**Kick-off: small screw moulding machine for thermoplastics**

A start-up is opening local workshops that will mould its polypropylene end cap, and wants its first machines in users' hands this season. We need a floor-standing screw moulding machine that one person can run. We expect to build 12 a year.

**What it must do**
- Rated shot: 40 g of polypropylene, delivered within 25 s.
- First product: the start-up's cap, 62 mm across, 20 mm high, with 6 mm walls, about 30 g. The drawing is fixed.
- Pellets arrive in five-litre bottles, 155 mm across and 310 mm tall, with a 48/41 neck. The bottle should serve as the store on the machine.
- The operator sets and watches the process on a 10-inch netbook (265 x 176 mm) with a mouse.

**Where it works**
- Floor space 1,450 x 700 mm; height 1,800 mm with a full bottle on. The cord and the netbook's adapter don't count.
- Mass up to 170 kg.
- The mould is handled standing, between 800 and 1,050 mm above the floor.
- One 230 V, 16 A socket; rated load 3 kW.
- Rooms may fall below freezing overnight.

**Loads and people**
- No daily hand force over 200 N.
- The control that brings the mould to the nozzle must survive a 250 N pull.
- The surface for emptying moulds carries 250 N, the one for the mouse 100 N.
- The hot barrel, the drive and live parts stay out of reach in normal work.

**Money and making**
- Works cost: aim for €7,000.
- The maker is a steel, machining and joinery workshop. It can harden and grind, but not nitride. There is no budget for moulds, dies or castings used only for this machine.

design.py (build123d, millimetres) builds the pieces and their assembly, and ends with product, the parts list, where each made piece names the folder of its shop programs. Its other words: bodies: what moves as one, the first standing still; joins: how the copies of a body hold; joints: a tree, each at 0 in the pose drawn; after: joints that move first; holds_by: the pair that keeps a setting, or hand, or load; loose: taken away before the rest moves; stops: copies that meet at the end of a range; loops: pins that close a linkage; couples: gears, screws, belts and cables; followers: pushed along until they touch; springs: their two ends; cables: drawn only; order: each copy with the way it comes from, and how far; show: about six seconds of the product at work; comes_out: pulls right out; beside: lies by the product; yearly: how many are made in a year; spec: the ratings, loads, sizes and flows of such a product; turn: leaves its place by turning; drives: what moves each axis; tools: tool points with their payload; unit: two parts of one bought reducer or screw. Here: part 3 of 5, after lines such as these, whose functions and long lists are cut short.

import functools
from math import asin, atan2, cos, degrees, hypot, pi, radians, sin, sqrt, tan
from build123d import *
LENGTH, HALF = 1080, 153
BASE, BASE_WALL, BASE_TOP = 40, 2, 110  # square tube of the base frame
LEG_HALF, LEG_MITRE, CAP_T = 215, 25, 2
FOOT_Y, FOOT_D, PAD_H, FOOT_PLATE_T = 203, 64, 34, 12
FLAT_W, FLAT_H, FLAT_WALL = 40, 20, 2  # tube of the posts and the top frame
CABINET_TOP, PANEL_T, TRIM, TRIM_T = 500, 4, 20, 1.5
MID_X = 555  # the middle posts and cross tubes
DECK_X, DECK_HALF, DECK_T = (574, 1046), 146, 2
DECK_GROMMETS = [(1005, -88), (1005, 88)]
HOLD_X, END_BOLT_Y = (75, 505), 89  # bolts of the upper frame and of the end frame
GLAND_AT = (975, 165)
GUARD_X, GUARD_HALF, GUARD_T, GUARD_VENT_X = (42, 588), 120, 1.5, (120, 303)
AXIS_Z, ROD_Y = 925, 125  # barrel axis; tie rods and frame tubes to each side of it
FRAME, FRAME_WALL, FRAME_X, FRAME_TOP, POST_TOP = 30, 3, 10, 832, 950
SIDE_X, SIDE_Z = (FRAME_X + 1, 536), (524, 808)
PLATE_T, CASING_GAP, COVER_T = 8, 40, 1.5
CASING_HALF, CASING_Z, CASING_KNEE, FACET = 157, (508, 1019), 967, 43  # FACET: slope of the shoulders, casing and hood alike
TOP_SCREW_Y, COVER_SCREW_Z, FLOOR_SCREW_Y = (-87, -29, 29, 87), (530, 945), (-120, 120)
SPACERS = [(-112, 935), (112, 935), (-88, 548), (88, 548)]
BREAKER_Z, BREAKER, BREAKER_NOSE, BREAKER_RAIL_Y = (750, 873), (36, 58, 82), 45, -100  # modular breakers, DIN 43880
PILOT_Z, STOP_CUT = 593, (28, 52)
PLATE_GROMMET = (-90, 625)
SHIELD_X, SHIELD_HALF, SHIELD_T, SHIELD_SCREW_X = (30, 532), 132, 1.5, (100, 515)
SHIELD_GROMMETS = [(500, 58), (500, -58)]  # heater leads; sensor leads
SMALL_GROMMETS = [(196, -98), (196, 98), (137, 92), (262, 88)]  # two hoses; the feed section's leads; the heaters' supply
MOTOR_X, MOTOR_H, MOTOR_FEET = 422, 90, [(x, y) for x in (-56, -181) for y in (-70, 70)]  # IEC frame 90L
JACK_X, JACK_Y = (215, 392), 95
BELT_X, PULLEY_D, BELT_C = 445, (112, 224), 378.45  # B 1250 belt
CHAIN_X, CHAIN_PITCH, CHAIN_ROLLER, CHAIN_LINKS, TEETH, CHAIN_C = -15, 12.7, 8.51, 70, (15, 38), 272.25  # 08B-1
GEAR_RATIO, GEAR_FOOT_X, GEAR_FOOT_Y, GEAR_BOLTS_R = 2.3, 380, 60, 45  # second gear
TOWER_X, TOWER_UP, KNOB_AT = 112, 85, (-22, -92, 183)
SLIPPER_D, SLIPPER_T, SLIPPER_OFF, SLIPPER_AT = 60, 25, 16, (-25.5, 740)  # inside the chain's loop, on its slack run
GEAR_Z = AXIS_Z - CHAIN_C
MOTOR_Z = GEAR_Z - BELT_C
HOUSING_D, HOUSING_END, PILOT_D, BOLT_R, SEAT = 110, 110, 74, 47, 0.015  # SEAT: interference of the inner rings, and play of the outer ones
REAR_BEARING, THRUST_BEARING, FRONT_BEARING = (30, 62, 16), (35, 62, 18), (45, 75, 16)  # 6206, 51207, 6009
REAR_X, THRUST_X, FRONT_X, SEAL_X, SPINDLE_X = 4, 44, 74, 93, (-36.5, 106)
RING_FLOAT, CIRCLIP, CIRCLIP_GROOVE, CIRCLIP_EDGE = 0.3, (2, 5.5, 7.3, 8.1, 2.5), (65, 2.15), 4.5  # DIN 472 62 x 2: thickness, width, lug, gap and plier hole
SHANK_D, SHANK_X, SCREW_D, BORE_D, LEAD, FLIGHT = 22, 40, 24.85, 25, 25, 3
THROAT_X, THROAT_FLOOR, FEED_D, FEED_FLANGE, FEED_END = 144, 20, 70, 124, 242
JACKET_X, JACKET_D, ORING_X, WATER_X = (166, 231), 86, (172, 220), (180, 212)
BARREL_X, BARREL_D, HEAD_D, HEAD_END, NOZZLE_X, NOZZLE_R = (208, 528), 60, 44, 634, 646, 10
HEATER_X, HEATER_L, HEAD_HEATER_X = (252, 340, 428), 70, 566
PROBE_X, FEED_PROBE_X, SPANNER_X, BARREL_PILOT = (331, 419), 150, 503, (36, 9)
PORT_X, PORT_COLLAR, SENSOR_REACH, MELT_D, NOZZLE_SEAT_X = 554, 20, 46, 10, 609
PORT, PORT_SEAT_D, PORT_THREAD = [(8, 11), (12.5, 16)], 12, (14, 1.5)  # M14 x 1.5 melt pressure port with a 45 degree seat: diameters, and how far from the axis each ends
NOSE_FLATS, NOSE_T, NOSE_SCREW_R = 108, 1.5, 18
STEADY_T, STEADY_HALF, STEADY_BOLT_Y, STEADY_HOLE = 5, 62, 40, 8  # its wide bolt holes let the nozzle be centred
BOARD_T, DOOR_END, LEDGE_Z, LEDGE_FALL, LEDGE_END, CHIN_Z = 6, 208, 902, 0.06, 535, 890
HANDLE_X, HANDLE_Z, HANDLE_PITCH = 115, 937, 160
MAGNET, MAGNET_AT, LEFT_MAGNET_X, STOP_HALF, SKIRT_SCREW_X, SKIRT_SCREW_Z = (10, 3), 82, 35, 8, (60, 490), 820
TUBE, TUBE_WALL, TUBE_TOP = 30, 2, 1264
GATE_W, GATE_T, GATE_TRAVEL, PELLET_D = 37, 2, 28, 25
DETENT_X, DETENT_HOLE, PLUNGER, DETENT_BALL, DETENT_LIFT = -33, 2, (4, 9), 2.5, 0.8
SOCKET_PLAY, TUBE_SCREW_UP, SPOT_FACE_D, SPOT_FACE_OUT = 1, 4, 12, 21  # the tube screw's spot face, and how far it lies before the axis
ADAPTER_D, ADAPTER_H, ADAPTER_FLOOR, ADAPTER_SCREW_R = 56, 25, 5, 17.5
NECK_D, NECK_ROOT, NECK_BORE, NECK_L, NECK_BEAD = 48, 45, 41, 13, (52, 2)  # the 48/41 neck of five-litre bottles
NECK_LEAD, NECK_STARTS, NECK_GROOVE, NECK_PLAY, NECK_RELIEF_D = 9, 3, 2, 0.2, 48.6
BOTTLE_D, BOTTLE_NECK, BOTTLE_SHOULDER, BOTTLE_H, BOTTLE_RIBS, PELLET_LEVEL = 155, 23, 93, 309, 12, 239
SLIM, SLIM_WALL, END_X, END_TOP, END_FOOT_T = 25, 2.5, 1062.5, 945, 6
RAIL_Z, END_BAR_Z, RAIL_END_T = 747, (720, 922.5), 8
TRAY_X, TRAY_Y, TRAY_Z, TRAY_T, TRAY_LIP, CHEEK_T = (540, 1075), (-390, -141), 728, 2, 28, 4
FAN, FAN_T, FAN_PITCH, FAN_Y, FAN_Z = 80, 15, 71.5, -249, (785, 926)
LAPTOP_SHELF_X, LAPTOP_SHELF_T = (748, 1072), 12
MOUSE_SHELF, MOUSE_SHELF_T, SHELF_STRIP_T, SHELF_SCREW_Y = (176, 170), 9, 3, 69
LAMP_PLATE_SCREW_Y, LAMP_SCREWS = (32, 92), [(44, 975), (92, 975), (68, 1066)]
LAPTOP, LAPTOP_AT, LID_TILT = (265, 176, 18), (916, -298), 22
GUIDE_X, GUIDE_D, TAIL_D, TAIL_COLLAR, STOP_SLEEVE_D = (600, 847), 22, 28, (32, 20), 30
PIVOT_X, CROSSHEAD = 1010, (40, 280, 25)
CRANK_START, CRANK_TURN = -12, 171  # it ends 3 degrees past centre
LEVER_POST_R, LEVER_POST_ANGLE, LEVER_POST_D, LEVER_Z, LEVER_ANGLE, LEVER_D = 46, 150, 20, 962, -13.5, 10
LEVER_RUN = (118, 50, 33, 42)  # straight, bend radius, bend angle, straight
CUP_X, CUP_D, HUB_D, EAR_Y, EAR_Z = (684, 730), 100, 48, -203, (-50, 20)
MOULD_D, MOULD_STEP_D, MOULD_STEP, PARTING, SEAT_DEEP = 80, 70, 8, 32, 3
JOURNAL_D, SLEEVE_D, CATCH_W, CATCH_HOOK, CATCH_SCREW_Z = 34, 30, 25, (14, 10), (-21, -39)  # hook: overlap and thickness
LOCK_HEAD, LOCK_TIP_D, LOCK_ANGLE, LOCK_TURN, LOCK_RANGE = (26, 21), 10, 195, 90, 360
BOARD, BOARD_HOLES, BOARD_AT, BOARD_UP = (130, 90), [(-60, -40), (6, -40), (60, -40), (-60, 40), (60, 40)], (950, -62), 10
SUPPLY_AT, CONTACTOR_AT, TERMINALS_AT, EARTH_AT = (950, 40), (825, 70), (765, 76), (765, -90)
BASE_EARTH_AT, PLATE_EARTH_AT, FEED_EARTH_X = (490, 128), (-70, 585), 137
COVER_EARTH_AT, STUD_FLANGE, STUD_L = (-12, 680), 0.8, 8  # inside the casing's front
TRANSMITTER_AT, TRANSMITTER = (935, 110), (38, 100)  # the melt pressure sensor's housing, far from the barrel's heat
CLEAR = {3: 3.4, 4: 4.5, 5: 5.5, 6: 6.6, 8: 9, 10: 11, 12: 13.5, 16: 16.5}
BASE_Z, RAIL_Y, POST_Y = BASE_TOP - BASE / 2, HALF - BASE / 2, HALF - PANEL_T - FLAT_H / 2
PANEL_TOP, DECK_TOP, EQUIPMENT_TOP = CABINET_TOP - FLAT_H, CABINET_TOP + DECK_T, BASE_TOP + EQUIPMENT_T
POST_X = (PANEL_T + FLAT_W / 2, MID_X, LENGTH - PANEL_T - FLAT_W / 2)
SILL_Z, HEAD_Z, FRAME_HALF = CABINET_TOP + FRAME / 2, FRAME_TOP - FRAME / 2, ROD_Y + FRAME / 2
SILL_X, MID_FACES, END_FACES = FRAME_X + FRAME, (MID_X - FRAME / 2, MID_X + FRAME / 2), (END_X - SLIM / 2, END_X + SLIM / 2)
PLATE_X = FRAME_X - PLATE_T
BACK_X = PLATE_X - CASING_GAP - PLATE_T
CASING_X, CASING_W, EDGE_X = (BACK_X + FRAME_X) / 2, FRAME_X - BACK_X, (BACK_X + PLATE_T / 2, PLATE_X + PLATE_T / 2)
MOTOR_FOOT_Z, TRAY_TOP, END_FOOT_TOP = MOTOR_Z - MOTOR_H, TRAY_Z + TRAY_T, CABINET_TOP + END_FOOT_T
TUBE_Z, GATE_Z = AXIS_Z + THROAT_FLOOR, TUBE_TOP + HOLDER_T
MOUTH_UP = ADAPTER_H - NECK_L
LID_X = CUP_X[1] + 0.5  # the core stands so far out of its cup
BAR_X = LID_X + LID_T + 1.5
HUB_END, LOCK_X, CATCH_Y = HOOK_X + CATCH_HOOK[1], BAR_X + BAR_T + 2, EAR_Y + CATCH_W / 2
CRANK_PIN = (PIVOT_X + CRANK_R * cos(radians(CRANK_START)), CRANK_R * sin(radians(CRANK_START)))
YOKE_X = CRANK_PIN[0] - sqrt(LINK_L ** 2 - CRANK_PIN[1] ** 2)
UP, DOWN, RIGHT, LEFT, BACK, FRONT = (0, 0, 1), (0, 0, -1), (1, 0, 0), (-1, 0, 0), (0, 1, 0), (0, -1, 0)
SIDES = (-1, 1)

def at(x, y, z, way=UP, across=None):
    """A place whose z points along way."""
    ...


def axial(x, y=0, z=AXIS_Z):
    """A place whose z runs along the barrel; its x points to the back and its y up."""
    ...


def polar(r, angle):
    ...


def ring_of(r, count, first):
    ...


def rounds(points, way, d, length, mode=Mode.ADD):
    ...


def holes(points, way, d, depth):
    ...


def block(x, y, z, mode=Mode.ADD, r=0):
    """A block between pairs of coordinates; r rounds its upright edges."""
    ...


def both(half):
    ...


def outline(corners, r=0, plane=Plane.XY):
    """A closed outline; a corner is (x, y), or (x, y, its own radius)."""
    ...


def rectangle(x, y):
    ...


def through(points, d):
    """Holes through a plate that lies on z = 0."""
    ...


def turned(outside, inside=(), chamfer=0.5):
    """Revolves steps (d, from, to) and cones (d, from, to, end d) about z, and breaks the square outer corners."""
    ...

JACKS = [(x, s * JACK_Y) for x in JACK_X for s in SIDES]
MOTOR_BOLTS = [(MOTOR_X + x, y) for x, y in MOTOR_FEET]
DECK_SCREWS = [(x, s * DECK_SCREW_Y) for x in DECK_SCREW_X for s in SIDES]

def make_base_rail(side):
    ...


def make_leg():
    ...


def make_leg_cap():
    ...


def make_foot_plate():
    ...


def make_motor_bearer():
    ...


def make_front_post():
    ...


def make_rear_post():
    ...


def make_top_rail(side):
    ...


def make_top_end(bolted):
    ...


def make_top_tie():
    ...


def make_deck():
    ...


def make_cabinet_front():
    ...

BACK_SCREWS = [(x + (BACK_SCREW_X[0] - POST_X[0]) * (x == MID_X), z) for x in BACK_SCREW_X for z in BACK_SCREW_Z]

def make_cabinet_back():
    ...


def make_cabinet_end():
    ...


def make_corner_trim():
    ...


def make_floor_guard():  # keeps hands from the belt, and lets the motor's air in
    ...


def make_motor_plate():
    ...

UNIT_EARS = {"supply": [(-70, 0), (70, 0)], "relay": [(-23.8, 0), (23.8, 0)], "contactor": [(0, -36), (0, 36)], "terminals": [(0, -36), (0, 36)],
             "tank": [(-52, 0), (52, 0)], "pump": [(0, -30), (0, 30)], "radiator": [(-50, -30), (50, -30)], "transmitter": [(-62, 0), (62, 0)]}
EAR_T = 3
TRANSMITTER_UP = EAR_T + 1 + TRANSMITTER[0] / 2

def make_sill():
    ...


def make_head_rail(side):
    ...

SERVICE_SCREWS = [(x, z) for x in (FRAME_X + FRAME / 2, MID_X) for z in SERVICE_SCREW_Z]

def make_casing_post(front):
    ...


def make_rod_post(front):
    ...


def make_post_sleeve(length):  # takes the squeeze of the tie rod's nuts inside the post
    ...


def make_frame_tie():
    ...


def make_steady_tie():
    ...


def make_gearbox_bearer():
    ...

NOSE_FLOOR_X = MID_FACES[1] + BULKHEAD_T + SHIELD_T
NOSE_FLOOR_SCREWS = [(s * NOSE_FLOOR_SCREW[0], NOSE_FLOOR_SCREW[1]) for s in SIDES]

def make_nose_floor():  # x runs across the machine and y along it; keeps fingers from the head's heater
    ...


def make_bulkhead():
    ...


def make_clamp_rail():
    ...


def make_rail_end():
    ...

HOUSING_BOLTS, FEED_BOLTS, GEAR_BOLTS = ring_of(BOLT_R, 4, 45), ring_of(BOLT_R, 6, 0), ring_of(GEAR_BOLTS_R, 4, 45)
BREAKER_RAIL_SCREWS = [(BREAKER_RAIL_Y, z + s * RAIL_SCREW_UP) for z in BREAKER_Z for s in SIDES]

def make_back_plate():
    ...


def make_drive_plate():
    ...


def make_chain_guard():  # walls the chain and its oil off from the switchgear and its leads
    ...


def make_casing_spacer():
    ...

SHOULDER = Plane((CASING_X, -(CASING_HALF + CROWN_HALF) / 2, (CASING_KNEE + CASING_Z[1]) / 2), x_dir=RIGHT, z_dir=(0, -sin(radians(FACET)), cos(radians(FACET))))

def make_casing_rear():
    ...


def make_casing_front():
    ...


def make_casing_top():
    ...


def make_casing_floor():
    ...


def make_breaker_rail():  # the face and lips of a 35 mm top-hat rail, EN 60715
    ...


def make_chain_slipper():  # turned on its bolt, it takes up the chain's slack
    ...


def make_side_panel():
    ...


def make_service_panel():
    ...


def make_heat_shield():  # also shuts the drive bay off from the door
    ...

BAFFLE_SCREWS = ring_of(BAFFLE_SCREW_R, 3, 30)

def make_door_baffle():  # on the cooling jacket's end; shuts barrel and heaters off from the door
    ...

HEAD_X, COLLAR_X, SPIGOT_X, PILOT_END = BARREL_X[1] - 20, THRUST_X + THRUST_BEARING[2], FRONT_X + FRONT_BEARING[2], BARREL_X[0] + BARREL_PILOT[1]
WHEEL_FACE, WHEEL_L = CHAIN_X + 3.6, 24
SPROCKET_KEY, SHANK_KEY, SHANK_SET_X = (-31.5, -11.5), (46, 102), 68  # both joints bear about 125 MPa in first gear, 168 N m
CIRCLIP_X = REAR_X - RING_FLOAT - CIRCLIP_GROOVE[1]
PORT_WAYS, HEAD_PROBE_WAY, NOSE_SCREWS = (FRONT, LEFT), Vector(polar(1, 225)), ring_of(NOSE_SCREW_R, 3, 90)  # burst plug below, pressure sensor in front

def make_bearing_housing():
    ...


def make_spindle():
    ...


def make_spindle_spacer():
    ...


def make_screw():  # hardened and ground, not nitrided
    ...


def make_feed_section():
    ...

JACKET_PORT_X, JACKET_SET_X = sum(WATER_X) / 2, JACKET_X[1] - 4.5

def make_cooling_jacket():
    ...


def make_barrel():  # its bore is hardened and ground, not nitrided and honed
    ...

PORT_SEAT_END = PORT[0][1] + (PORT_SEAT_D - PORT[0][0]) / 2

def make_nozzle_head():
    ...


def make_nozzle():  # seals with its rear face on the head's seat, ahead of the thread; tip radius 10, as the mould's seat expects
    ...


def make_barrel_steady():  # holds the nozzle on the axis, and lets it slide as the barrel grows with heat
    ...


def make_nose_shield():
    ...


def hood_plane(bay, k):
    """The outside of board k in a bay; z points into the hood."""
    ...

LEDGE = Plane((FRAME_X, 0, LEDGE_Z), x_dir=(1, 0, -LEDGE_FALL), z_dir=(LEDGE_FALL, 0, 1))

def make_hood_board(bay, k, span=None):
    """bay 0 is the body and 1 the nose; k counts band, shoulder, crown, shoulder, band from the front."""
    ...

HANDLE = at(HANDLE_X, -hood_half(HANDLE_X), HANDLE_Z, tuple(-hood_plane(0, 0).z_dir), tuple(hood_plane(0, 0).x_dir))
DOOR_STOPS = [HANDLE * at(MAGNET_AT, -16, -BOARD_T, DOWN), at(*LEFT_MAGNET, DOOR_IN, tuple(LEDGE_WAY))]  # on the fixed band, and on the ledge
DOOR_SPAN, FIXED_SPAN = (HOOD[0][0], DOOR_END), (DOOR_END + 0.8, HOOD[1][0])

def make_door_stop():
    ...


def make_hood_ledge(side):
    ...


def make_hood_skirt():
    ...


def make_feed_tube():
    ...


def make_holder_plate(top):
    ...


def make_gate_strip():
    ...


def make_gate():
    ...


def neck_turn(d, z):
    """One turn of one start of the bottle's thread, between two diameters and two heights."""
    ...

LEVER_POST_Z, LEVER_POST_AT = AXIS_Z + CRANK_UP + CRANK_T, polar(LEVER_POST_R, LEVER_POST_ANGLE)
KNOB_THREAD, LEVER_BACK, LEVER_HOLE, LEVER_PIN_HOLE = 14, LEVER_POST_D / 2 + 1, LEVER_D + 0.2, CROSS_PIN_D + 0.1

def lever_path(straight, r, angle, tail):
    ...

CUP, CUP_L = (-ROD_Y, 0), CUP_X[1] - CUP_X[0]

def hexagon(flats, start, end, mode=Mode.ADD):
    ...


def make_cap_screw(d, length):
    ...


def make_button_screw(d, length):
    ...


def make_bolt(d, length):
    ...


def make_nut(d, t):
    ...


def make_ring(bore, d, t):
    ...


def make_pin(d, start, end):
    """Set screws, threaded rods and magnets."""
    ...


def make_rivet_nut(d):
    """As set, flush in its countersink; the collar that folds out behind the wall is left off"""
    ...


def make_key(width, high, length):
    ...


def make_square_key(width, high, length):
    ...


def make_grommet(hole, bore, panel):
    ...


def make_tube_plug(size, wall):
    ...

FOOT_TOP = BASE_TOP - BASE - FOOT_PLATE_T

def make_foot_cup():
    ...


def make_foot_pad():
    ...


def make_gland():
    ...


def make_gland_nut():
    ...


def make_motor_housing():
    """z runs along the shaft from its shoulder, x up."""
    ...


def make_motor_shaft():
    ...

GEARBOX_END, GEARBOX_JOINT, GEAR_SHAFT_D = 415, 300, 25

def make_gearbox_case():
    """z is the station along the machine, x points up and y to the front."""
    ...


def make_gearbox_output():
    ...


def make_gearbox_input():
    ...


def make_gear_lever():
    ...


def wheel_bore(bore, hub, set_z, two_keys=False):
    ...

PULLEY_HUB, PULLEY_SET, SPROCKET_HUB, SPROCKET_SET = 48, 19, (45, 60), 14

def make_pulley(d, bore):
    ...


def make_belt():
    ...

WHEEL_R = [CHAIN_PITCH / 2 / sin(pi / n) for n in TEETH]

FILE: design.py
def chain_pins():
    """The pins, one pitch apart, clockwise from where the chain leaves the small sprocket."""
    a = asin((WHEEL_R[0] - WHEEL_R[1]) / CHAIN_C)
    run, wrap = CHAIN_C * cos(a) / CHAIN_PITCH, TEETH[1] * (0.5 - a / pi)
    return [Vector(sin(a), cos(a)) * WHEEL_R[0] + Vector(cos(a), -sin(a)) * s * CHAIN_PITCH if s < run else
            Vector(CHAIN_C, 0) + Vector(polar(WHEEL_R[1], 90 - degrees(a) - (s - run) * 360 / TEETH[1])) if s < run + wrap else
            Vector(CHAIN_C + WHEEL_R[1] * sin(a), -WHEEL_R[1] * cos(a)) - Vector(cos(a), sin(a)) * (s - run - wrap) * CHAIN_PITCH if s < 2 * run + wrap else
            Vector(polar(WHEEL_R[0], degrees(a) - 90 - (s - 2 * run - wrap) * 360 / TEETH[0])) for s in range(CHAIN_LINKS)]


def make_chain():
    pins = chain_pins()
    with BuildPart() as chain:
        with BuildSketch(mode=Mode.PRIVATE) as plates:
            with Locations(*[Location((p + q) / 2, (0, 0, degrees(atan2((q - p).Y, (q - p).X)))) for p, q in zip(pins, pins[1:] + pins[:1])]):
                Rectangle(CHAIN_PITCH, 9.4)
            with Locations(*pins):
                Circle(5.9)
        for z in (-7.3, 3.9):
            extrude(plates.sketch.moved(Pos(0, 0, z)), 3.4, dir=UP)
        rounds([(p.X, p.Y, -3.9) for p in pins], UP, CHAIN_ROLLER, 7.8)
    return chain.part


def make_sprocket(k, bore):
    r, seat = WHEEL_R[k], 0.515 * CHAIN_ROLLER
    pin = min((p - Vector(k * CHAIN_C, 0) for p in chain_pins()), key=lambda p: p.X * (1 - 2 * k))
    with BuildPart() as sprocket:
        turned([(2 * r + 5, -3.6, 3.6), (SPROCKET_HUB[k], 3.6, WHEEL_L - 3.6)], chamfer=1)
        with BuildSketch(mode=Mode.PRIVATE) as gap:
            Circle(seat)
            Polygon(polar(seat, -122), (4, -7.6), (4, 7.6), polar(seat, 122), align=None)
        with BuildSketch(Plane.XY.offset(-3.6)):
            with PolarLocations(r, TEETH[k], degrees(atan2(pin.Y, pin.X))):
                add(gap.sketch)
        extrude(amount=7.2, mode=Mode.SUBTRACT)
        wheel_bore(bore, SPROCKET_HUB[k], SPROCKET_SET, two_keys=k == 1)
    return sprocket.part


def make_inner_ring(bore, d, width):
    return make_ring(bore, bore + 0.32 * (d - bore), width)


def make_outer_ring(bore, d, width):
    race, shield = d - 0.32 * (d - bore), bore + 0.32 * (d - bore) + 0.1
    with BuildPart() as ring:
        turned([(d, 0, width)], [(race, 0, 0.8), (shield, 0.8, width - 0.8), (race, width - 0.8, width)], 0.3)
    return ring.part


def make_circlip():
    (thickness, width, lug, gap, hole), outer = CIRCLIP, CIRCLIP_GROOVE[0] / 2
    with BuildPart() as ring:
        with BuildSketch():
            Circle(outer)
            with Locations((0, -0.2 * width)):
                Circle(outer - 0.8 * width, mode=Mode.SUBTRACT)
            with Locations((0, -outer)):
                Rectangle(gap + 4 * hole, 2 * lug)
                Rectangle(gap, 4 * lug, mode=Mode.SUBTRACT)
            Circle(outer, mode=Mode.INTERSECT)
            with Locations(*[(s * (gap / 2 + hole), lug - hole - outer) for s in SIDES]):
                Circle(hole / 2, mode=Mode.SUBTRACT)
        extrude(amount=thickness)
    return ring.part


THRUST_BALL, THRUST_BALLS, THRUST_R = 10.319, 13, (THRUST_BEARING[0] + THRUST_BEARING[1]) / 4


def make_thrust_washer(bore, d):
    with BuildPart() as washer:
        rounds([(0, 0, 0)], UP, d, (THRUST_BEARING[2] - 0.55 * THRUST_BALL) / 2)
        through([(0, 0)], bore)
        fillet(washer.edges().filter_by(GeomType.CIRCLE).group_by(Axis.Z)[0], 1)
        with Locations((0, 0, THRUST_BEARING[2] / 2 + 0.02 * THRUST_BALL - 0.02)):
            Torus(THRUST_R, 0.52 * THRUST_BALL, mode=Mode.SUBTRACT)
    return washer.part


def make_thrust_balls():
    with BuildPart() as balls:
        Cylinder(THRUST_R + 0.58 * THRUST_BALL, 0.35 * THRUST_BALL)
        Cylinder(THRUST_R - 0.58 * THRUST_BALL, THRUST_BALL, mode=Mode.SUBTRACT)
        with PolarLocations(THRUST_R, THRUST_BALLS):
            Sphere(THRUST_BALL / 2)
    return balls.part


def make_oring():
    with BuildPart() as ring:
        Torus(33.5, 1.5)
    return ring.part


def make_lock_nut():
    with BuildPart() as nut:
        turned([(45, 0, 7)], [(SLEEVE_D, 0, 7)])
        with PolarLocations(22.5, 4):
            Box(4, 5, 20, mode=Mode.SUBTRACT)
    return nut.part


def make_hose_nipple():
    with BuildPart() as nipple:
        turned([(10, -7, 0), (8, 0, 22)])
        hexagon(13, 0, 5)
        holes([(0, 0, -7)], UP, 5.5, 29)
    return nipple.part


def make_band_heater(bore, length):
    with BuildPart() as heater:
        turned([(bore + 8, 0, length)], [(bore, 0, length)])
        block(both(11), (-bore / 2 - 2, -bore / 2 - 16), (length / 2 - 14, length / 2 + 14))
    return heater.part


def make_probe(d, flats, reach):
    """Screw-in thermocouple or cut-out."""
    with BuildPart() as probe:
        turned([(d, -d, 0), (flats - 3, 0, reach)])
        hexagon(flats, 0, 5)
    return probe.part


def make_port_piece(reach):
    """Burst plug or pressure sensor; z runs outward from the barrel's axis."""
    tip, r = PORT[0][0] - 0.2, BARREL_D / 2
    with BuildPart() as plug:
        turned([(tip, MELT_D / 2, PORT[0][1] - 0.1), (tip, PORT[0][1] - 0.1, PORT_SEAT_END, PORT_SEAT_D), (PORT_SEAT_D, PORT_SEAT_END, PORT[1][1] + 2),
                (PORT_THREAD[0], PORT[1][1] + 2, r + 1), (10, r + 1, reach)], chamfer=0)
        hexagon(17, r + 1, r + 8)
        if reach <= r + 8:
            holes([(0, 0, MELT_D / 2 + 0.5)], UP, 4.8, reach)  # the way out, behind the disc
    return plug.part


def make_insulation(bore, d, length, cut_outs=()):
    with BuildPart() as sleeve:
        turned([(d, 0, length)], [(bore, 0, length)], 2)
        block(both(14), (0, -d), (0, length), Mode.SUBTRACT)
        for z in cut_outs:
            holes([(0, 0, z)], RIGHT, 20, d)
    return sleeve.part


def make_plunger_body():
    d, length = PLUNGER
    with BuildPart() as body:
        turned([(d, -length, 0)], [(0, -length, -0.6 * length), (DETENT_BALL + 0.1, -0.6 * length, -0.15), (DETENT_BALL - 0.04, -0.15, 0)], 0.3)
        block(both(d), both(0.3), (-length, 0.7 - length), Mode.SUBTRACT)
    return body.part


def make_plunger_ball():
    with BuildPart() as ball:
        with Locations((0, 0, DETENT_LIFT - DETENT_BALL / 2)):
            Sphere(DETENT_BALL / 2)
    return ball.part


def make_core_handle():
    with BuildPart() as handle:
        turned([(8, -11, 0), (10, 0, 42)])
        with Locations((0, 0, 50.5)):
            Sphere(12.5)
    return handle.part


def make_breaker():  # its shoulder stands 44 before the rail
    (w, deep, high), rail = BREAKER, CASING_HALF + BREAKER_RAIL_Y - 4
    with BuildPart() as breaker:
        block(both(w / 2), (rail - 44, deep), both(high / 2))
        block(both(w / 2), (-12, rail - 44), both(BREAKER_NOSE / 2))
        block(both(w / 2 - 3), (-19, -12), (-12, -3))
        for s in SIDES:
            block((s * 5, s * 13), (-15, -12), (-3, 8))
        block(both(w / 2), (rail, deep), both(17.5), Mode.SUBTRACT)
    return breaker.part


def make_stop_switch():
    with BuildPart() as switch:
        block(both(STOP_CUT[0] / 2), both(STOP_CUT[1] / 2), (-26, 0))
        block(both(STOP_CUT[0] / 2 + 2), both(STOP_CUT[1] / 2 + 3), (0, 4), r=3)
        block(both(10), (-22, -2), (4, 6), r=2)
    return switch.part


def make_stop_key():
    with BuildPart() as key:
        block(both(14), (9, 26), (4, 10), r=3)
    return key.part


def make_pilot_lamp():
    with BuildPart() as lamp:
        turned([(8.2, -20, 0), (10, 0, 2), (7, 2, 5, 4)], chamfer=0)
    return lamp.part


@functools.cache
def make_unit(kind):
    """Electrical and cooling units that stand on two screwed ears."""
    ears = UNIT_EARS[kind]
    with BuildPart() as unit:
        for x, y in ears:
            block((x - 6, x + 6) if kind == "radiator" or x == 0 else (0, x + 6 * x / abs(x)), both(8) if y == 0 else (0, y + 6 * y / abs(y)), (0, EAR_T))
        if kind == "supply":
            block(both(64.5), both(48.5), (0, 30))
            block((-64.5, -48), both(48.5), (16, 30), Mode.SUBTRACT)
            with Locations((10, 0, 30)):
                with GridLocations(10, 1, 9, 1):
                    Box(4, 70, 2, mode=Mode.SUBTRACT)
        elif kind == "relay":
            block(both(30), both(22.5), (0, 23), r=2)
            holes([(*p, EAR_T) for p in ears], UP, 10, 23)
        elif kind == "contactor":
            block(both(22.5), both(29), (0, 56))
            block(both(22.5), both(17), (56, 78))
        elif kind == "terminals":
            block(both(20), both(29), (0, 36))
            with Locations((0, 0, 36)):
                with GridLocations(26, 9, 2, 6):
                    Cylinder(2.5, 10, mode=Mode.SUBTRACT)
        elif kind == "tank":
            block(both(45), both(45), (0, 140), r=8)
            block(both(42), both(42), (3, 137), Mode.SUBTRACT, 5)
            rounds([(0, 0, 140)], UP, 40, 14)
            rounds([(-33, 45, 25)], BACK, 8, 10)
            rounds([(30, 30, 140)], UP, 8, 14)
        elif kind == "pump":
            rounds([(-22, 0, 25)], RIGHT, 44, 56)
            rounds([(-32, 0, 25)], RIGHT, 8, 10)
            rounds([(-12, 0, 44)], UP, 8, 18)
            block(both(14), both(10), (0, 8))
        elif kind == "transmitter":
            rounds([(-TRANSMITTER[1] / 2, 0, TRANSMITTER_UP)], RIGHT, *TRANSMITTER)
            block(both(30), both(8), (0, 8))
        else:  # radiator, with its fan on the side toward the cabinet
            block(both(62), (0, 30), (0, 156), r=3)
            block(both(60), (-22, 0), (14, 134))
            holes([(0, -22, 74)], BACK, 112, 16)
            rounds([(0, -22, 74)], BACK, 42, 16)
            rounds([(s * 40, 15, 156) for s in SIDES], UP, 8, 14)
        holes([(*p, 0) for p in ears], UP, CLEAR[4], EAR_T)
    return unit.part


def make_lug():
    with BuildPart() as lug:
        turned([(8, 0, 0.8)], [(4.3, 0, 0.8)], 0)
        block((3, 9), both(2), (0, 0.8))
        rounds([(8, 0, 2.2)], RIGHT, 4, 7)
    return lug.part


def make_weld_stud():
    with BuildPart() as stud:
        turned([(5.5, -STUD_FLANGE, 0), (4, 0, STUD_L - STUD_FLANGE)], chamfer=0)
    return stud.part


def make_capacitor():
    with BuildPart() as can:
        turned([(8, -13, 0), (45, 0, 95)], chamfer=1)
    return can.part


@functools.cache
def make_standoff(length):
    with BuildPart() as post:
        hexagon(5.5, 0, length)
        rounds([(0, 0, 0)], DOWN, 3, 6)
        holes([(0, 0, length)], DOWN, 3, 7)
    return post.part


def make_fan_frame():
    with BuildPart() as frame:
        block(both(FAN / 2), both(FAN / 2), (0, 2), r=(FAN - FAN_PITCH) / 2)
        rounds([(0, 0, 0)], UP, FAN - 0.4, FAN_T)
        with BuildSketch():  # corner lugs
            with PolarLocations(FAN_PITCH / sqrt(2) - 7, 4, 45):
                SlotCenterToCenter(14, 8)
        extrude(amount=FAN_T)
        holes([(0, 0, 2)], UP, FAN - 4, FAN_T)
        through([(0, 0)], FAN - 6)
        through([(a * FAN_PITCH / 2, b * FAN_PITCH / 2) for a in SIDES for b in SIDES], CLEAR[4])
        for w, h in ((FAN, 4), (4, FAN)):
            block(both(w / 2), both(h / 2), (0, 2))
        turned([(32, 0, 2), (6, 2, 9)], chamfer=0)
    return frame.part


def make_fan_rotor():
    with BuildPart() as rotor:
        turned([(32, 2.2, FAN_T - 0.5)], [(6.1, 2.2, 9.1), (0, 9.1, FAN_T - 0.5)])
        with Locations(*[Location((*p, 8.4), (0, 0, k * 360 / 7)) * Rot(32, 0, 0) for k, p in enumerate(ring_of(25, 7, 0))]):
            Box(22, 18, 1.2)
    return rotor.part


def make_laptop_base():
    w, deep, high = LAPTOP
    with BuildPart() as base:
        block(both(w / 2), both(deep / 2), (0, high), r=8)
        block(both(34), (-deep / 2 + 8, -deep / 2 + 46), (high - 0.6, high), Mode.SUBTRACT, 3)  # touch pad
        for s in SIDES:  # its buttons
            block((s * 0.5, s * 33), (-deep / 2 + 9, -deep / 2 + 18), (high - 0.6, high), r=2)
        with Locations((0, 16, high)):
            with GridLocations(17.5, 16, 14, 6):
                Box(14.5, 13, 3)
    return base.part


LID_H, LID_THICK, SCREEN = 166, 8, (223, 125)


def make_laptop_lid():
    with BuildPart() as lid:
        block(both(LAPTOP[0] / 2), (0, LID_H), (0, LID_THICK), r=6)
        block(both(SCREEN[0] / 2 + 1.2), (20.8, 23.2 + SCREEN[1]), (LID_THICK - 1, LID_THICK), Mode.SUBTRACT)
        holes([(0, LID_H - 9, LID_THICK)], DOWN, 8, 0.6)
    return lid.part


def make_laptop_screen():
    with BuildPart() as screen:
        block(both(SCREEN[0] / 2), (22, 22 + SCREEN[1]), (LID_THICK - 1, LID_THICK - 0.3))
    return screen.part


def make_mouse():
    with BuildPart() as mouse:
        for z, w, long in ((0, 28, 45), (10, 30, 47), (22, 24, 38), (30, 10, 17)):
            with BuildSketch(Plane.XY.offset(z)):
                Ellipse(w, long)
        loft()
        rounds([(-3, 24, 19)], RIGHT, 18, 6)
    return mouse.part


def make_laptop_adapter():
    with BuildPart() as adapter:
        block(both(48), both(21), (0, 29), r=5)
    return adapter.part


def make_mains_plug():
    with BuildPart() as plug:
        turned([(14, 0, 18, 22), (22, 18, 30, 37), (37, 30, 52)])
        rounds([(s * 9.5, 0, 52) for s in SIDES], UP, 4.8, 19)
    return plug.part


SHADE = Plane((-5, 45, 1191 - END_BAR_Z[1]), z_dir=(-63, 38, -65))
LAMP_FOOT_T, E27 = 5, (26.4, 3.62, 34, 56)  # the holder's thread: diameter, pitch, from, to

def make_lamp():
    """Foot, gooseneck and shade, from the lamp plate's face at the height of the top bar."""
    z = END_BAR_Z[1]
    with BuildPart() as lamp:
        foot = [(35, 962 - z), (100, 962 - z), (98, 1035 - z, 30), (78, 1075 - z, 6), (58, 1075 - z, 6), (37, 1035 - z, 30)]
        extrude(outline(foot, 3, Plane.YZ), LAMP_FOOT_T, dir=RIGHT)
        extrude(outline([(52, 964 - z), (84, 964 - z), (82, 1058 - z, 10), (54, 1058 - z, 10)], 4, Plane.YZ), 20, dir=RIGHT)
        holes([(0, y, h - z) for y, h in LAMP_SCREWS], RIGHT, CLEAR[4], LAMP_FOOT_T)
        with BuildLine() as neck:
            Spline((11, 68, 1036 - z), (33, 66, 1098 - z), SHADE.from_local_coords((0, 0, 28)), tangents=[(0.7, 0, 0.7), (-0.85, -0.15, 0.45)])
        with BuildSketch(Plane(neck.wire() @ 0, z_dir=neck.wire() % 0)):
            Circle(8.5)
        sweep(path=neck.wire())
        with BuildSketch(Plane(SHADE.origin, x_dir=SHADE.x_dir, z_dir=-SHADE.y_dir)):
            with BuildLine():
                Polyline((24, 50), (24, 9), (21, 3), (15, 0), (0, 0), (0, 56), (27, 56))
                RadiusArc((27, 56), (52.5, 114), -66)
                Line((52.5, 114), (54, 114))
                RadiusArc((54, 114), (24, 50), 68)
            make_face()
        revolve(axis=Axis(SHADE.origin, SHADE.z_dir))
        holes([SHADE.from_local_coords((*p, 0)) for p in ring_of(10, 9, 0)], SHADE.z_dir, 3.5, 5)
        holes([SHADE.from_local_coords((0, 0, E27[2]))], SHADE.z_dir, E27[0], 30)
    return lamp.part


def make_bulb():
    with BuildPart() as bulb:
        turned([(E27[0], *E27[2:]), (E27[0], E27[3], 72, 34)], chamfer=0)
        with Locations((0, 0, 86)):
            Sphere(22.5)
    return bulb.part


def make_door_handle():
    with BuildPart() as handle:
        with BuildLine() as bow:
            ThreePointArc((-HANDLE_PITCH / 2, 0, 7), (0, 0, 27), (HANDLE_PITCH / 2, 0, 7))
        with BuildSketch(Plane(bow.wire() @ 0, x_dir=BACK, z_dir=bow.wire() % 0)):
            Ellipse(5, 3.5)
        sweep(path=bow.wire())
        rounds([(s * HANDLE_PITCH / 2, 0, 0) for s in SIDES], UP, 11, 11)
        holes([(s * HANDLE_PITCH / 2, 0, 0) for s in SIDES], UP, 4, 7)
    return handle.part


def bottle_wall(inset):
    """Half outline from the mouth up: neck, shoulder, ribbed body."""
    r, rib = BOTTLE_D / 2 - inset, (BOTTLE_H - BOTTLE_SHOULDER - 24) / BOTTLE_RIBS
    neck = (NECK_BORE if inset else NECK_ROOT - NECK_PLAY) / 2
    bead = [] if inset else [(neck, NECK_L), (NECK_BEAD[0] / 2, NECK_L), (NECK_BEAD[0] / 2, NECK_L + NECK_BEAD[1]), (neck, NECK_L + NECK_BEAD[1])]
    points = [(neck, 0), *bead, (neck, BOTTLE_NECK), (r - 40, BOTTLE_NECK + 10), (r - 22, BOTTLE_NECK + 31), (r - 4, BOTTLE_SHOULDER - 11), (r, BOTTLE_SHOULDER)]
    for k in range(BOTTLE_RIBS):
        points += [(r - deep, BOTTLE_SHOULDER + (k + part) * rib) for deep, part in ((0, 0.5), (2, 0.75), (0, 1))]
    return points + [(r, BOTTLE_H - 12), (r - 3, BOTTLE_H - 4 - inset), (r - 12, BOTTLE_H - inset), (30, BOTTLE_H - inset), (0, BOTTLE_H - 10 - inset)]


def make_bottle():
    foot = ADAPTER_FLOOR + NECK_LEAD - MOUTH_UP
    ridge = neck_turn((NECK_ROOT - 1, NECK_D - 2 * NECK_PLAY), (foot + NECK_PLAY, foot + NECK_GROOVE - NECK_PLAY))
    with BuildPart() as bottle:
        revolve(outline(bottle_wall(0) + bottle_wall(0.6)[::-1], plane=Plane.XZ), Axis.Z)
        with PolarLocations(0, NECK_STARTS):
            add(ridge, clean=False)
    return bottle.part


def make_pellets():
    wall = [p for p in bottle_wall(0.6) if BOTTLE_NECK <= p[1] < PELLET_LEVEL]
    with BuildPart() as fill:
        revolve(outline([(0, BOTTLE_NECK)] + wall + [(0, wall[-1][1])], plane=Plane.XZ), Axis.Z)
    return fill.part


def make_buffer(d, high, stud, reach):
    with BuildPart() as buffer:
        turned([(stud, -reach, 0), (d, 0, high - 4), (d, high - 4, high, d - 5)], chamfer=0)
    return buffer.part


def make_pad():
    with BuildPart() as pad:
        turned([(16.8, -3, 0, 20)], chamfer=0)
    return pad.part


# ---- Places of the copies ------------------------------------------------------------------------------------------
def turn(angle):
    return Rot(0, 0, angle)


def wheel(x, z, way):
    """On a shaft whose key points up."""
    return at(x, 0, z, way, UP)


def upright(y):
    """For a panel drawn in x and z, whose thickness runs toward the front from y."""
    return Plane.XZ.offset(-y).location


LEG_X = (BASE / 2, LENGTH - BASE / 2)
FEET = [(x, s * FOOT_Y) for x in LEG_X for s in SIDES]
HOLD_BOLTS = [(x, s * ROD_Y) for x in HOLD_X for s in SIDES]
COVER_SCREWS = [(x, z) for x in EDGE_X for z in COVER_SCREW_Z]
FAN_X = END_FACES[1] + CHEEK_T
ARM, LID, BAR = axial(CUP_X[0], -ROD_Y), axial(LID_X, -ROD_Y), axial(BAR_X, -ROD_Y)
LOCK = axial(LOCK_X, -2 * ROD_Y) * turn(LOCK_ANGLE)
CORE, ACROSS = ARM * Pos(*CUP, PARTING), turn(-90)
HEAD_PROBE = axial(PORT_X) * at(*HEAD_PROBE_WAY * BARREL_D / 2, tuple(HEAD_PROBE_WAY), UP)
PROBES, CUT_OUT_X = [(FEED_PROBE_X, FEED_D), *[(x, BARREL_D) for x in PROBE_X]], (*PROBE_X, PORT_X)
DETENT = at(THROAT_X + DETENT_X, 0, GATE_Z + GATE_T + 0.3, DOWN)
CRANK = Pos(PIVOT_X, 0, AXIS_Z) * turn(CRANK_START)
LINK_ANGLE = degrees(atan2(CRANK_PIN[1], CRANK_PIN[0] - YOKE_X))
LEVER = Pos(PIVOT_X + LEVER_POST_AT[0], LEVER_POST_AT[1], LEVER_Z) * turn(LEVER_ANGLE)
LEVER_TIP = Plane(lever_path(*LEVER_RUN) @ 1, z_dir=lever_path(*LEVER_RUN) % 1)
KNOB = LEVER * Pos(-LEVER_BACK, 0, 0) * LEVER_TIP.offset(-KNOB_THREAD).location
LAPTOP_Z = TRAY_TOP + LAPTOP_SHELF_T
LAPTOP_LID = Pos(LAPTOP_AT[0], LAPTOP_AT[1] + LAPTOP[1] / 2 - 1, LAPTOP_Z + LAPTOP[2]) * Rot(90 - LID_TILT, 0, 0)
LAMP = Pos(FAN_X, 0, END_BAR_Z[1])
BOARD_Z = EQUIPMENT_TOP + BOARD_UP
BOARD_COVER_Z = BOARD_Z + 1.6 + 25
MOUSE_AT, ADAPTER_AT, PLUG_AT = (1170, -10), (1137, 352), (1510, 284)
REST_BOLT_Z = AXIS_Z - GUIDE_D / 2 - 5.3
CROSS_FACES = (PIVOT_X - CROSSHEAD[0] / 2, PIVOT_X + CROSSHEAD[0] / 2)
STEADY_X, SHELF_TOP = MID_FACES[0] - STEADY_T, END_BAR_Z[0] + SLIM / 2 + MOUSE_SHELF_T
EARTHS = [at(*EARTH_AT, EQUIPMENT_TOP, UP, FRONT), at(*BASE_EARTH_AT, BASE_TOP), at(FRAME_X, *PLATE_EARTH_AT, RIGHT, DOWN), at(FEED_EARTH_X, 0, AXIS_Z - FEED_D / 2, DOWN, BACK),
          at(COVER_EARTH_AT[0], STUD_FLANGE - CASING_HALF, COVER_EARTH_AT[1], BACK, DOWN)]
BOTH_RODS = lambda x: [axial(x, s * ROD_Y) for s in SIDES]

if __name__ == "__main__":
    assembly = Compound(children=[
        Pos(0, -RAIL_Y, BASE_Z) * make_base_rail(-1),  # Front base rail-1
        Pos(0, RAIL_Y, BASE_Z) * make_base_rail(1),  # Rear base rail-1
        *[Pos(x, 0, BASE_Z) * make_leg() for x in LEG_X],  # Leg
        *[at(x, s * LEG_HALF, BASE_Z, (0, s * cos(radians(LEG_MITRE)), sin(radians(LEG_MITRE)))) * make_leg_cap() for x in LEG_X for s in SIDES],  # Leg cap
        *[Pos(*p, FOOT_TOP) * make_foot_plate() for p in FEET],  # Foot plate
        *[Pos(*p) * make_foot_cup() for p in FEET],  # Foot cup
        *[Pos(*p) * make_foot_pad() for p in FEET],  # Foot pad
        *[Pos(x, 0, BASE_Z) * make_motor_bearer() for x in JACK_X],  # Motor bearer
        *[Pos(x, -POST_Y, BASE_TOP) * make_front_post() for x in POST_X],  # Front post
        *[Pos(x, POST_Y, BASE_TOP) * make_rear_post() for x in POST_X[:2]],  # Rear post
        at(POST_X[2], POST_Y, PANEL_TOP, DOWN, LEFT) * make_rear_post(),  # Rear post-3
        Pos(0, -RAIL_Y, PANEL_TOP + FLAT_H / 2) * make_top_rail(-1),  # Front top rail-1
        Pos(0, RAIL_Y, PANEL_TOP + FLAT_H / 2) * make_top_rail(1),  # Rear top rail-1
        Pos(FLAT_W / 2, 0, PANEL_TOP + FLAT_H / 2) * turn(180) * make_top_end(False),  # Left top end-1
        Pos(LENGTH - FLAT_W / 2, 0, PANEL_TOP + FLAT_H / 2) * make_top_end(True),  # Right top end-1
        Pos(MID_X, 0, PANEL_TOP + FLAT_H / 2) * make_top_tie(),  # Top tie-1
        Pos(0, 0, CABINET_TOP) * make_deck(),  # Deck-1
        *[Pos(*p, CABINET_TOP) * make_rivet_nut(4) for p in DECK_SCREWS],  # Deck rivet nut
        *[Pos(*p, DECK_TOP) * make_button_screw(4, 12) for p in DECK_SCREWS],  # Deck screw
        *[Pos(*p, CABINET_TOP) * make_grommet(20, 15, DECK_T) for p in DECK_GROMMETS],  # Deck grommet
        Pos(0, 0, BASE_TOP) * upright(PANEL_T - HALF) * make_cabinet_front(),  # Cabinet front-1
        Pos(0, 0, BASE_TOP) * upright(HALF) * make_cabinet_back(),  # Cabinet back-1
        *[at(x, HALF - PANEL_T, z, BACK) * make_rivet_nut(4) for x, z in BACK_SCREWS],  # Back rivet nut
        *[at(x, HALF, z, BACK) * make_button_screw(4, 16) for x, z in BACK_SCREWS],  # Back screw
        *[axial(x, 0, BASE_TOP) * make_cabinet_end() for x in (0, LENGTH - PANEL_T)],  # Cabinet end
        *[Pos(x, y, BASE_TOP) * turn(90 * k) * make_corner_trim() for k, (x, y) in enumerate(rectangle((-TRIM_T, LENGTH + TRIM_T), both(HALF + TRIM_T)))],  # Corner trim
        at(GLAND_AT[0], HALF, GLAND_AT[1], BACK) * make_gland(),  # Cable gland-1
        at(GLAND_AT[0], HALF - PANEL_T, GLAND_AT[1], FRONT) * make_gland_nut(),  # Gland nut-1
        # Motor and transmission
        *[at(*p, BASE_TOP - BASE_WALL, DOWN) * make_bolt(10, 90) for p in JACKS],  # Jack bolt
        Pos(0, 0, BASE_TOP) * make_floor_guard(),  # Floor guard-1
        *[Pos(*p, z) * make_nut(10, 8.4) for z in (BASE_TOP + GUARD_T, MOTOR_FOOT_Z - PLATE_T - 8.4, MOTOR_FOOT_Z) for p in JACKS],  # Jack nut
        Pos(0, 0, MOTOR_FOOT_Z - PLATE_T) * make_motor_plate(),  # Motor plate-1
        wheel(MOTOR_X, MOTOR_Z, RIGHT) * make_motor_housing(),  # Motor housing-1
        wheel(MOTOR_X, MOTOR_Z, RIGHT) * make_motor_shaft(),  # Motor shaft-1
        *[Pos(*p, MOTOR_FOOT_Z + 11) * make_cap_screw(8, 20) for p in MOTOR_BOLTS],  # Motor screw
        wheel(BELT_X, MOTOR_Z, RIGHT) * make_pulley(PULLEY_D[0], 24),  # Motor pulley-1
        wheel(BELT_X, GEAR_Z, RIGHT) * make_pulley(PULLEY_D[1], GEAR_SHAFT_D),  # Gearbox pulley-1
        wheel(BELT_X, MOTOR_Z, RIGHT) * make_belt(),  # Belt-1
        wheel(0, GEAR_Z, RIGHT) * make_gearbox_case(),  # Gearbox case-1
        wheel(0, GEAR_Z, RIGHT) * make_gearbox_input(),  # Gearbox input-1
        wheel(0, GEAR_Z, RIGHT) * make_gearbox_output(),  # Gearbox output-1
        Pos(TOWER_X, 0, GEAR_Z + TOWER_UP) * make_gear_lever(),  # Gear lever-1
        *[at(PLATE_X, y, GEAR_Z + z, LEFT) * make_bolt(8, 20) for y, z in GEAR_BOLTS],  # Gearbox bolt
        *[at(GEAR_FOOT_X, s * GEAR_FOOT_Y, CABINET_TOP + FRAME - FRAME_WALL, DOWN) * make_bolt(8, 16) for s in SIDES],  # Gearbox foot bolt
        wheel(CHAIN_X, GEAR_Z, LEFT) * make_sprocket(0, GEAR_SHAFT_D),  # Small sprocket-1
        wheel(CHAIN_X, AXIS_Z, LEFT) * make_sprocket(1, REAR_BEARING[0]),  # Large sprocket-1
        wheel(CHAIN_X, GEAR_Z, LEFT) * make_chain(),  # Chain-1
        *[at(BELT_X + PULLEY_SET, -d / 2 - 12, z, FRONT) * make_pin(6, -12, 0) for d, z in ((24, MOTOR_Z), (GEAR_SHAFT_D, GEAR_Z))],  # Wheel set screw
        *[at(CHAIN_X - SPROCKET_SET, d / 2 + 12, z, BACK) * make_pin(6, -12, 0) for d, z in ((GEAR_SHAFT_D, GEAR_Z), (REAR_BEARING[0], AXIS_Z))],  # Wheel set screw
        axial(PLATE_X - SLIPPER_T, SLIPPER_AT[0] + SLIPPER_OFF, SLIPPER_AT[1]) * turn(180) * make_chain_slipper(),  # Chain slipper-1
        at(PLATE_X - SLIPPER_T, *SLIPPER_AT, LEFT) * make_ring(8.4, 24, 2),  # Slipper washer-1
        at(PLATE_X - SLIPPER_T - 2, *SLIPPER_AT, LEFT) * make_cap_screw(8, 35),  # Slipper screw-1
        # Upper frame and casing
        *[Pos(0, s * ROD_Y, SILL_Z) * make_sill() for s in SIDES],  # Sill
        Pos(0, -ROD_Y, HEAD_Z) * make_head_rail(-1),  # Front head rail-1
        Pos(0, ROD_Y, HEAD_Z) * make_head_rail(1),  # Rear head rail-1
        Pos(FRAME_X + FRAME / 2, -ROD_Y, CABINET_TOP) * make_casing_post(True),  # Front casing post-1
        Pos(FRAME_X + FRAME / 2, ROD_Y, CABINET_TOP) * make_casing_post(False),  # Rear casing post-1
        Pos(MID_X, -ROD_Y, CABINET_TOP) * make_rod_post(True),  # Front rod post-1
        Pos(MID_X, ROD_Y, CABINET_TOP) * make_rod_post(False),  # Rear rod post-1
        *[p * make_post_sleeve(FRAME - 2 * FRAME_WALL) for p in BOTH_RODS(MID_FACES[0] + FRAME_WALL)],  # Rod post sleeve
        *[Pos(MID_X, s * ROD_Y, POST_TOP) * make_tube_plug(FRAME, FRAME_WALL) for s in SIDES],  # Rod post plug
        Pos(MID_X, 0, SILL_Z) * make_frame_tie(),  # Frame tie-1
        Pos(MID_X, 0, HEAD_Z) * make_steady_tie(),  # Steady tie-1
        Pos(GEAR_FOOT_X, 0, SILL_Z) * make_gearbox_bearer(),  # Gearbox bearer-1
        axial(MID_FACES[1], 0, CABINET_TOP) * make_bulkhead(),  # Bulkhead-1
        ACROSS * make_nose_floor(),  # Nose floor-1
        *[axial(NOSE_FLOOR_X, *p) * make_button_screw(4, 8) for p in NOSE_FLOOR_SCREWS],  # Nose floor screw
        *[at(MID_FACES[1], *p, LEFT) * make_nut(4, 3.2) for p in NOSE_FLOOR_SCREWS],  # Nose floor nut
        *[Pos(0, s * ROD_Y, RAIL_Z) * make_clamp_rail() for s in SIDES],  # Clamp rail
        *[axial(END_FACES[0] - RAIL_END_T, s * ROD_Y, RAIL_Z) * make_rail_end() for s in SIDES],  # Rail end
        *[Pos(*p, CABINET_TOP + FRAME_WALL) * make_cap_screw(8, 16) for p in HOLD_BOLTS],  # Sill bolt
        *[at(*p, CABINET_TOP - FLAT_WALL, DOWN) * make_nut(8, 6.8) for p in HOLD_BOLTS + [(END_X, s * END_BOLT_Y) for s in SIDES]],  # Frame nut
        axial(PLATE_X) * make_drive_plate(),  # Drive plate-1
        make_chain_guard(),  # Chain guard-1
        axial(BACK_X) * make_back_plate(),  # Back plate-1
        *[axial(PLATE_X - CASING_GAP, *p) * make_casing_spacer() for p in SPACERS],  # Casing spacer
        *[at(x, *p, way) * make_cap_screw(8, 20) for x, way in ((FRAME_X, RIGHT), (BACK_X, LEFT)) for p in SPACERS],  # Spacer screw
        Pos(CASING_X, 0, 0) * make_casing_front(),  # Casing front-1
        Pos(CASING_X, 0, 0) * turn(180) * make_casing_rear(),  # Casing rear-1
        Pos(CASING_X, 0, CASING_Z[1]) * make_casing_top(),  # Casing top-1
        Pos(CASING_X, 0, CASING_Z[0] - COVER_T) * make_casing_floor(),  # Casing floor-1
        *[Pos(x, y, CASING_Z[1] + COVER_T) * make_button_screw(4, 8) for x in EDGE_X for y in TOP_SCREW_Y],  # Top screw
        *[at(x, s * (CASING_HALF + COVER_T), z, (0, s, 0)) * make_button_screw(4, 8) for s in SIDES for x, z in COVER_SCREWS],  # Cover screw
        *[at(x, y, CASING_Z[0] - COVER_T, DOWN) * make_button_screw(4, 8) for x in EDGE_X for y in FLOOR_SCREW_Y],  # Floor screw
        *[axial(PLATE_X - CASING_GAP, BREAKER_RAIL_Y, z) * make_breaker_rail() for z in BREAKER_Z],  # Breaker rail
        *[axial(FRAME_X, *p) * make_cap_screw(4, 16) for p in BREAKER_RAIL_SCREWS],  # Breaker rail screw
        *[Pos(CASING_X, -CASING_HALF, z) * make_breaker() for z in BREAKER_Z],  # Breaker
        SHOULDER.offset(COVER_T).location * make_stop_switch(),  # Stop switch-1
        SHOULDER.offset(COVER_T).location * make_stop_key(),  # Stop key-1
        at(CASING_X, -CASING_HALF - COVER_T, PILOT_Z, FRONT) * make_pilot_lamp(),  # Pilot lamp-1
        axial(PLATE_X, *PLATE_GROMMET) * make_grommet(25, 19, PLATE_T),  # Plate grommet-1
        Pos(0, 0, SIDE_Z[0]) * upright(-FRAME_HALF) * make_side_panel(),  # Side panel-1
        Pos(0, 0, CABINET_TOP) * upright(FRAME_HALF + PANEL_T) * make_service_panel(),  # Service panel-1
        *[at(x, FRAME_HALF, z, BACK) * make_rivet_nut(4) for x, z in SERVICE_SCREWS],  # Service rivet nut
        *[at(x, FRAME_HALF + PANEL_T, z, BACK) * make_button_screw(4, 16) for x, z in SERVICE_SCREWS],  # Service screw
        Pos(0, 0, FRAME_TOP) * make_heat_shield(),  # Heat shield-1
        *[Pos(x, s * ROD_Y, FRAME_TOP) * make_rivet_nut(4) for x in SHIELD_SCREW_X for s in SIDES],  # Shield rivet nut
        *[Pos(x, s * ROD_Y, FRAME_TOP + SHIELD_T) * make_button_screw(4, 12) for x in SHIELD_SCREW_X for s in SIDES],  # Shield screw
        *[Pos(*p, FRAME_TOP) * make_grommet(30, 24, SHIELD_T) for p in SHIELD_GROMMETS],  # Shield grommet
        *[Pos(*p, FRAME_TOP) * make_grommet(20, 15, SHIELD_T) for p in SMALL_GROMMETS],  # Small grommet
        # Injection unit
        axial(0) * make_bearing_housing(),  # Bearing housing-1
        *[at(PLATE_X, y, AXIS_Z + z, LEFT) * make_bolt(8, 20) for y, z in HOUSING_BOLTS],  # Housing bolt
        axial(0) * make_spindle(),  # Spindle-1
        axial(WHEEL_FACE) * make_spindle_spacer(),  # Spindle spacer-1
        axial(REAR_X) * make_inner_ring(*REAR_BEARING),  # Rear bearing inner-1
        axial(REAR_X) * make_outer_ring(*REAR_BEARING),  # Rear bearing outer-1
        axial(CIRCLIP_X) * make_circlip(),  # Bearing circlip-1
        axial(FRONT_X) * make_inner_ring(*FRONT_BEARING),  # Front bearing inner-1
        axial(FRONT_X) * make_outer_ring(*FRONT_BEARING),  # Front bearing outer-1
        axial(THRUST_X) * make_thrust_washer(THRUST_BEARING[0] + 2, THRUST_BEARING[1]),  # Thrust housing washer-1
        axial(THRUST_X + THRUST_BEARING[2] / 2) * make_thrust_balls(),  # Thrust balls-1
        at(COLLAR_X, 0, AXIS_Z, LEFT) * make_thrust_washer(THRUST_BEARING[0], THRUST_BEARING[1] - 0.2),  # Thrust shaft washer-1
        axial(SEAL_X) * make_ring(FRONT_BEARING[0], 62, 8),  # Shaft seal-1
        *[at(sum(SPROCKET_KEY) / 2, 0, AXIS_Z - s * (REAR_BEARING[0] / 2 - 4), (0, 0, -s)) * make_square_key(8, 7, SPROCKET_KEY[1] - SPROCKET_KEY[0]) for s in SIDES],  # Sprocket key
        Pos(sum(SHANK_KEY) / 2, 0, AXIS_Z + SHANK_D / 2 - 3.5) * make_key(6, 6, SHANK_KEY[1] - SHANK_KEY[0]),  # Screw key-1
        at(SHANK_SET_X, SHANK_D / 2 + 16, AXIS_Z, BACK) * make_pin(6, -16, 0),  # Shank set screw-1
        at(SHANK_SET_X, HOUSING_D / 2, AXIS_Z, BACK) * make_pin(8, -10, 0),  # Access plug-1
        axial(0) * make_screw(),  # Plasticising screw-1
        axial(0) * make_feed_section(),  # Feed section-1
        *[axial(FEED_FLANGE, y, AXIS_Z + z) * make_cap_screw(8, 30) for y, z in FEED_BOLTS],  # Feed screw
        *[axial(x) * make_oring() for x in ORING_X],  # O-ring
        axial(0) * make_cooling_jacket(),  # Cooling jacket-1
        Pos(JACKET_SET_X, 0, AXIS_Z + FEED_D / 2 + 7.95) * make_pin(4, -8, 0),  # Jacket set screw-1
        *[at(JACKET_PORT_X, s * JACKET_D / 2, AXIS_Z, (0, s, 0)) * make_hose_nipple() for s in SIDES],  # Hose nipple
        axial(JACKET_X[1]) * make_door_baffle(),  # Door baffle-1
        *[axial(JACKET_X[1] + SHIELD_T, y, AXIS_Z + z) * make_button_screw(4, 8) for y, z in BAFFLE_SCREWS],  # Baffle screw
        axial(0) * make_barrel(),  # Barrel-1
        axial(0) * make_nozzle_head(),  # Nozzle head-1
        axial(0) * make_nozzle(),  # Nozzle-1
        axial(STEADY_X) * make_barrel_steady(),  # Barrel steady-1
        *[at(MID_FACES[0], s * STEADY_BOLT_Y, HEAD_Z, LEFT) * make_rivet_nut(6) for s in SIDES],  # Steady rivet nut
        *[at(STEADY_X, s * STEADY_BOLT_Y, HEAD_Z, LEFT) * make_ring(6.4, 12, 1.6) for s in SIDES],  # Steady washer
        *[at(STEADY_X - 1.6, s * STEADY_BOLT_Y, HEAD_Z, LEFT) * make_bolt(6, 25) for s in SIDES],  # Steady bolt
        axial(HEAD_END) * make_nose_shield(),  # Nose shield-1
        *[axial(HEAD_END + NOSE_T, y, AXIS_Z + z) * make_button_screw(4, 8) for y, z in NOSE_SCREWS],  # Nose screw
        at(PORT_X, 0, AXIS_Z, DOWN) * make_port_piece(BARREL_D / 2 + 8),  # Burst plug-1
        at(PORT_X, 0, AXIS_Z, FRONT) * make_port_piece(SENSOR_REACH),  # Pressure sensor-1
        *[axial(x) * make_band_heater(BARREL_D, HEATER_L) for x in HEATER_X],  # Barrel heater
        axial(HEAD_HEATER_X) * make_band_heater(HEAD_D, 50),  # Head heater-1
        *[at(x, 0, AXIS_Z - d / 2, DOWN) * make_probe(6, 10, 18) for x, d in PROBES],  # Thermocouple
        HEAD_PROBE * make_probe(6, 10, 18),  # Thermocouple-4
        *[at(x, BARREL_D / 2, AXIS_Z, BACK) * make_probe(4, 14, 14) for x in CUT_OUT_X],  # Thermal cut-out
        axial(HEATER_X[0]) * make_insulation(BARREL_D + 8, 112, BARREL_X[1] - HEATER_X[0], [x - HEATER_X[0] for x in PROBE_X]),  # Barrel insulation-1
        axial(HEAD_HEATER_X) * make_insulation(HEAD_D + 8, 72, 60),  # Head insulation-1
        # Hood
        hood_plane(0, 0).location * make_hood_board(0, 0, DOOR_SPAN),  # Door band-1
        hood_plane(0, 1).location * make_hood_board(0, 1, DOOR_SPAN),  # Door shoulder-1
        HANDLE * make_door_handle(),  # Door handle-1
        *[HANDLE * at(s * HANDLE_PITCH / 2, 0, -BOARD_T, DOWN) * make_button_screw(4, 12) for s in SIDES],  # Handle screw
        hood_plane(0, 0).location * make_hood_board(0, 0, FIXED_SPAN),  # Hood front band-1
        hood_plane(0, 1).location * make_hood_board(0, 1, FIXED_SPAN),  # Hood front shoulder-1
        hood_plane(0, 2).location * make_hood_board(0, 2),  # Hood crown-1
        hood_plane(0, 3).location * make_hood_board(0, 3),  # Hood rear shoulder-1
        hood_plane(0, 4).location * make_hood_board(0, 4),  # Hood rear band-1
        hood_plane(1, 0).location * make_hood_board(1, 0),  # Nose front band-1
        hood_plane(1, 1).location * make_hood_board(1, 1),  # Nose front shoulder-1
        hood_plane(1, 2).location * make_hood_board(1, 2),  # Nose crown-1
        hood_plane(1, 3).location * make_hood_board(1, 3),  # Nose rear shoulder-1
        hood_plane(1, 4).location * make_hood_board(1, 4),  # Nose rear band-1
        LEDGE.offset(-BOARD_T).location * make_hood_ledge(-1),  # Front ledge-1
        LEDGE.offset(-BOARD_T).location * make_hood_ledge(1),  # Rear ledge-1
        *[Pos(0, 0, FRAME_TOP) * upright(y) * make_hood_skirt() for y in (-FRAME_HALF, FRAME_HALF + BOARD_T)],  # Hood skirt

        *[at(x, s * FRAME_HALF, SKIRT_SCREW_Z, (0, s, 0)) * make_rivet_nut(4) for s in SIDES for x in SKIRT_SCREW_X],  # Skirt rivet nut
        *[at(x, s * (FRAME_HALF + BOARD_T), SKIRT_SCREW_Z, (0, s, 0)) * make_button_screw(4, 16) for s in SIDES for x in SKIRT_SCREW_X],  # Skirt screw
        *[stop * make_door_stop() for stop in DOOR_STOPS],  # Door stop
        *[stop * Pos(0, 0, z) * make_pin(MAGNET[0], 0, MAGNET[1]) for stop in DOOR_STOPS for z in (-MAGNET[1], 0)],  # Door magnet
        # Hopper
        Pos(THROAT_X, 0, TUBE_Z) * make_feed_tube(),  # Feed tube-1
        at(THROAT_X, -TUBE / 2 - 16, TUBE_Z + TUBE_SCREW_UP, FRONT) * make_cap_screw(6, 16),  # Tube screw-1
        Pos(THROAT_X, 0, TUBE_TOP) * make_holder_plate(False),  # Holder base-1
        *[Pos(THROAT_X, 0, GATE_Z) * turn(a) * make_gate_strip() for a in (0, 180)],  # Gate strip
        Pos(THROAT_X, 0, GATE_Z) * make_gate(),  # Gate-1
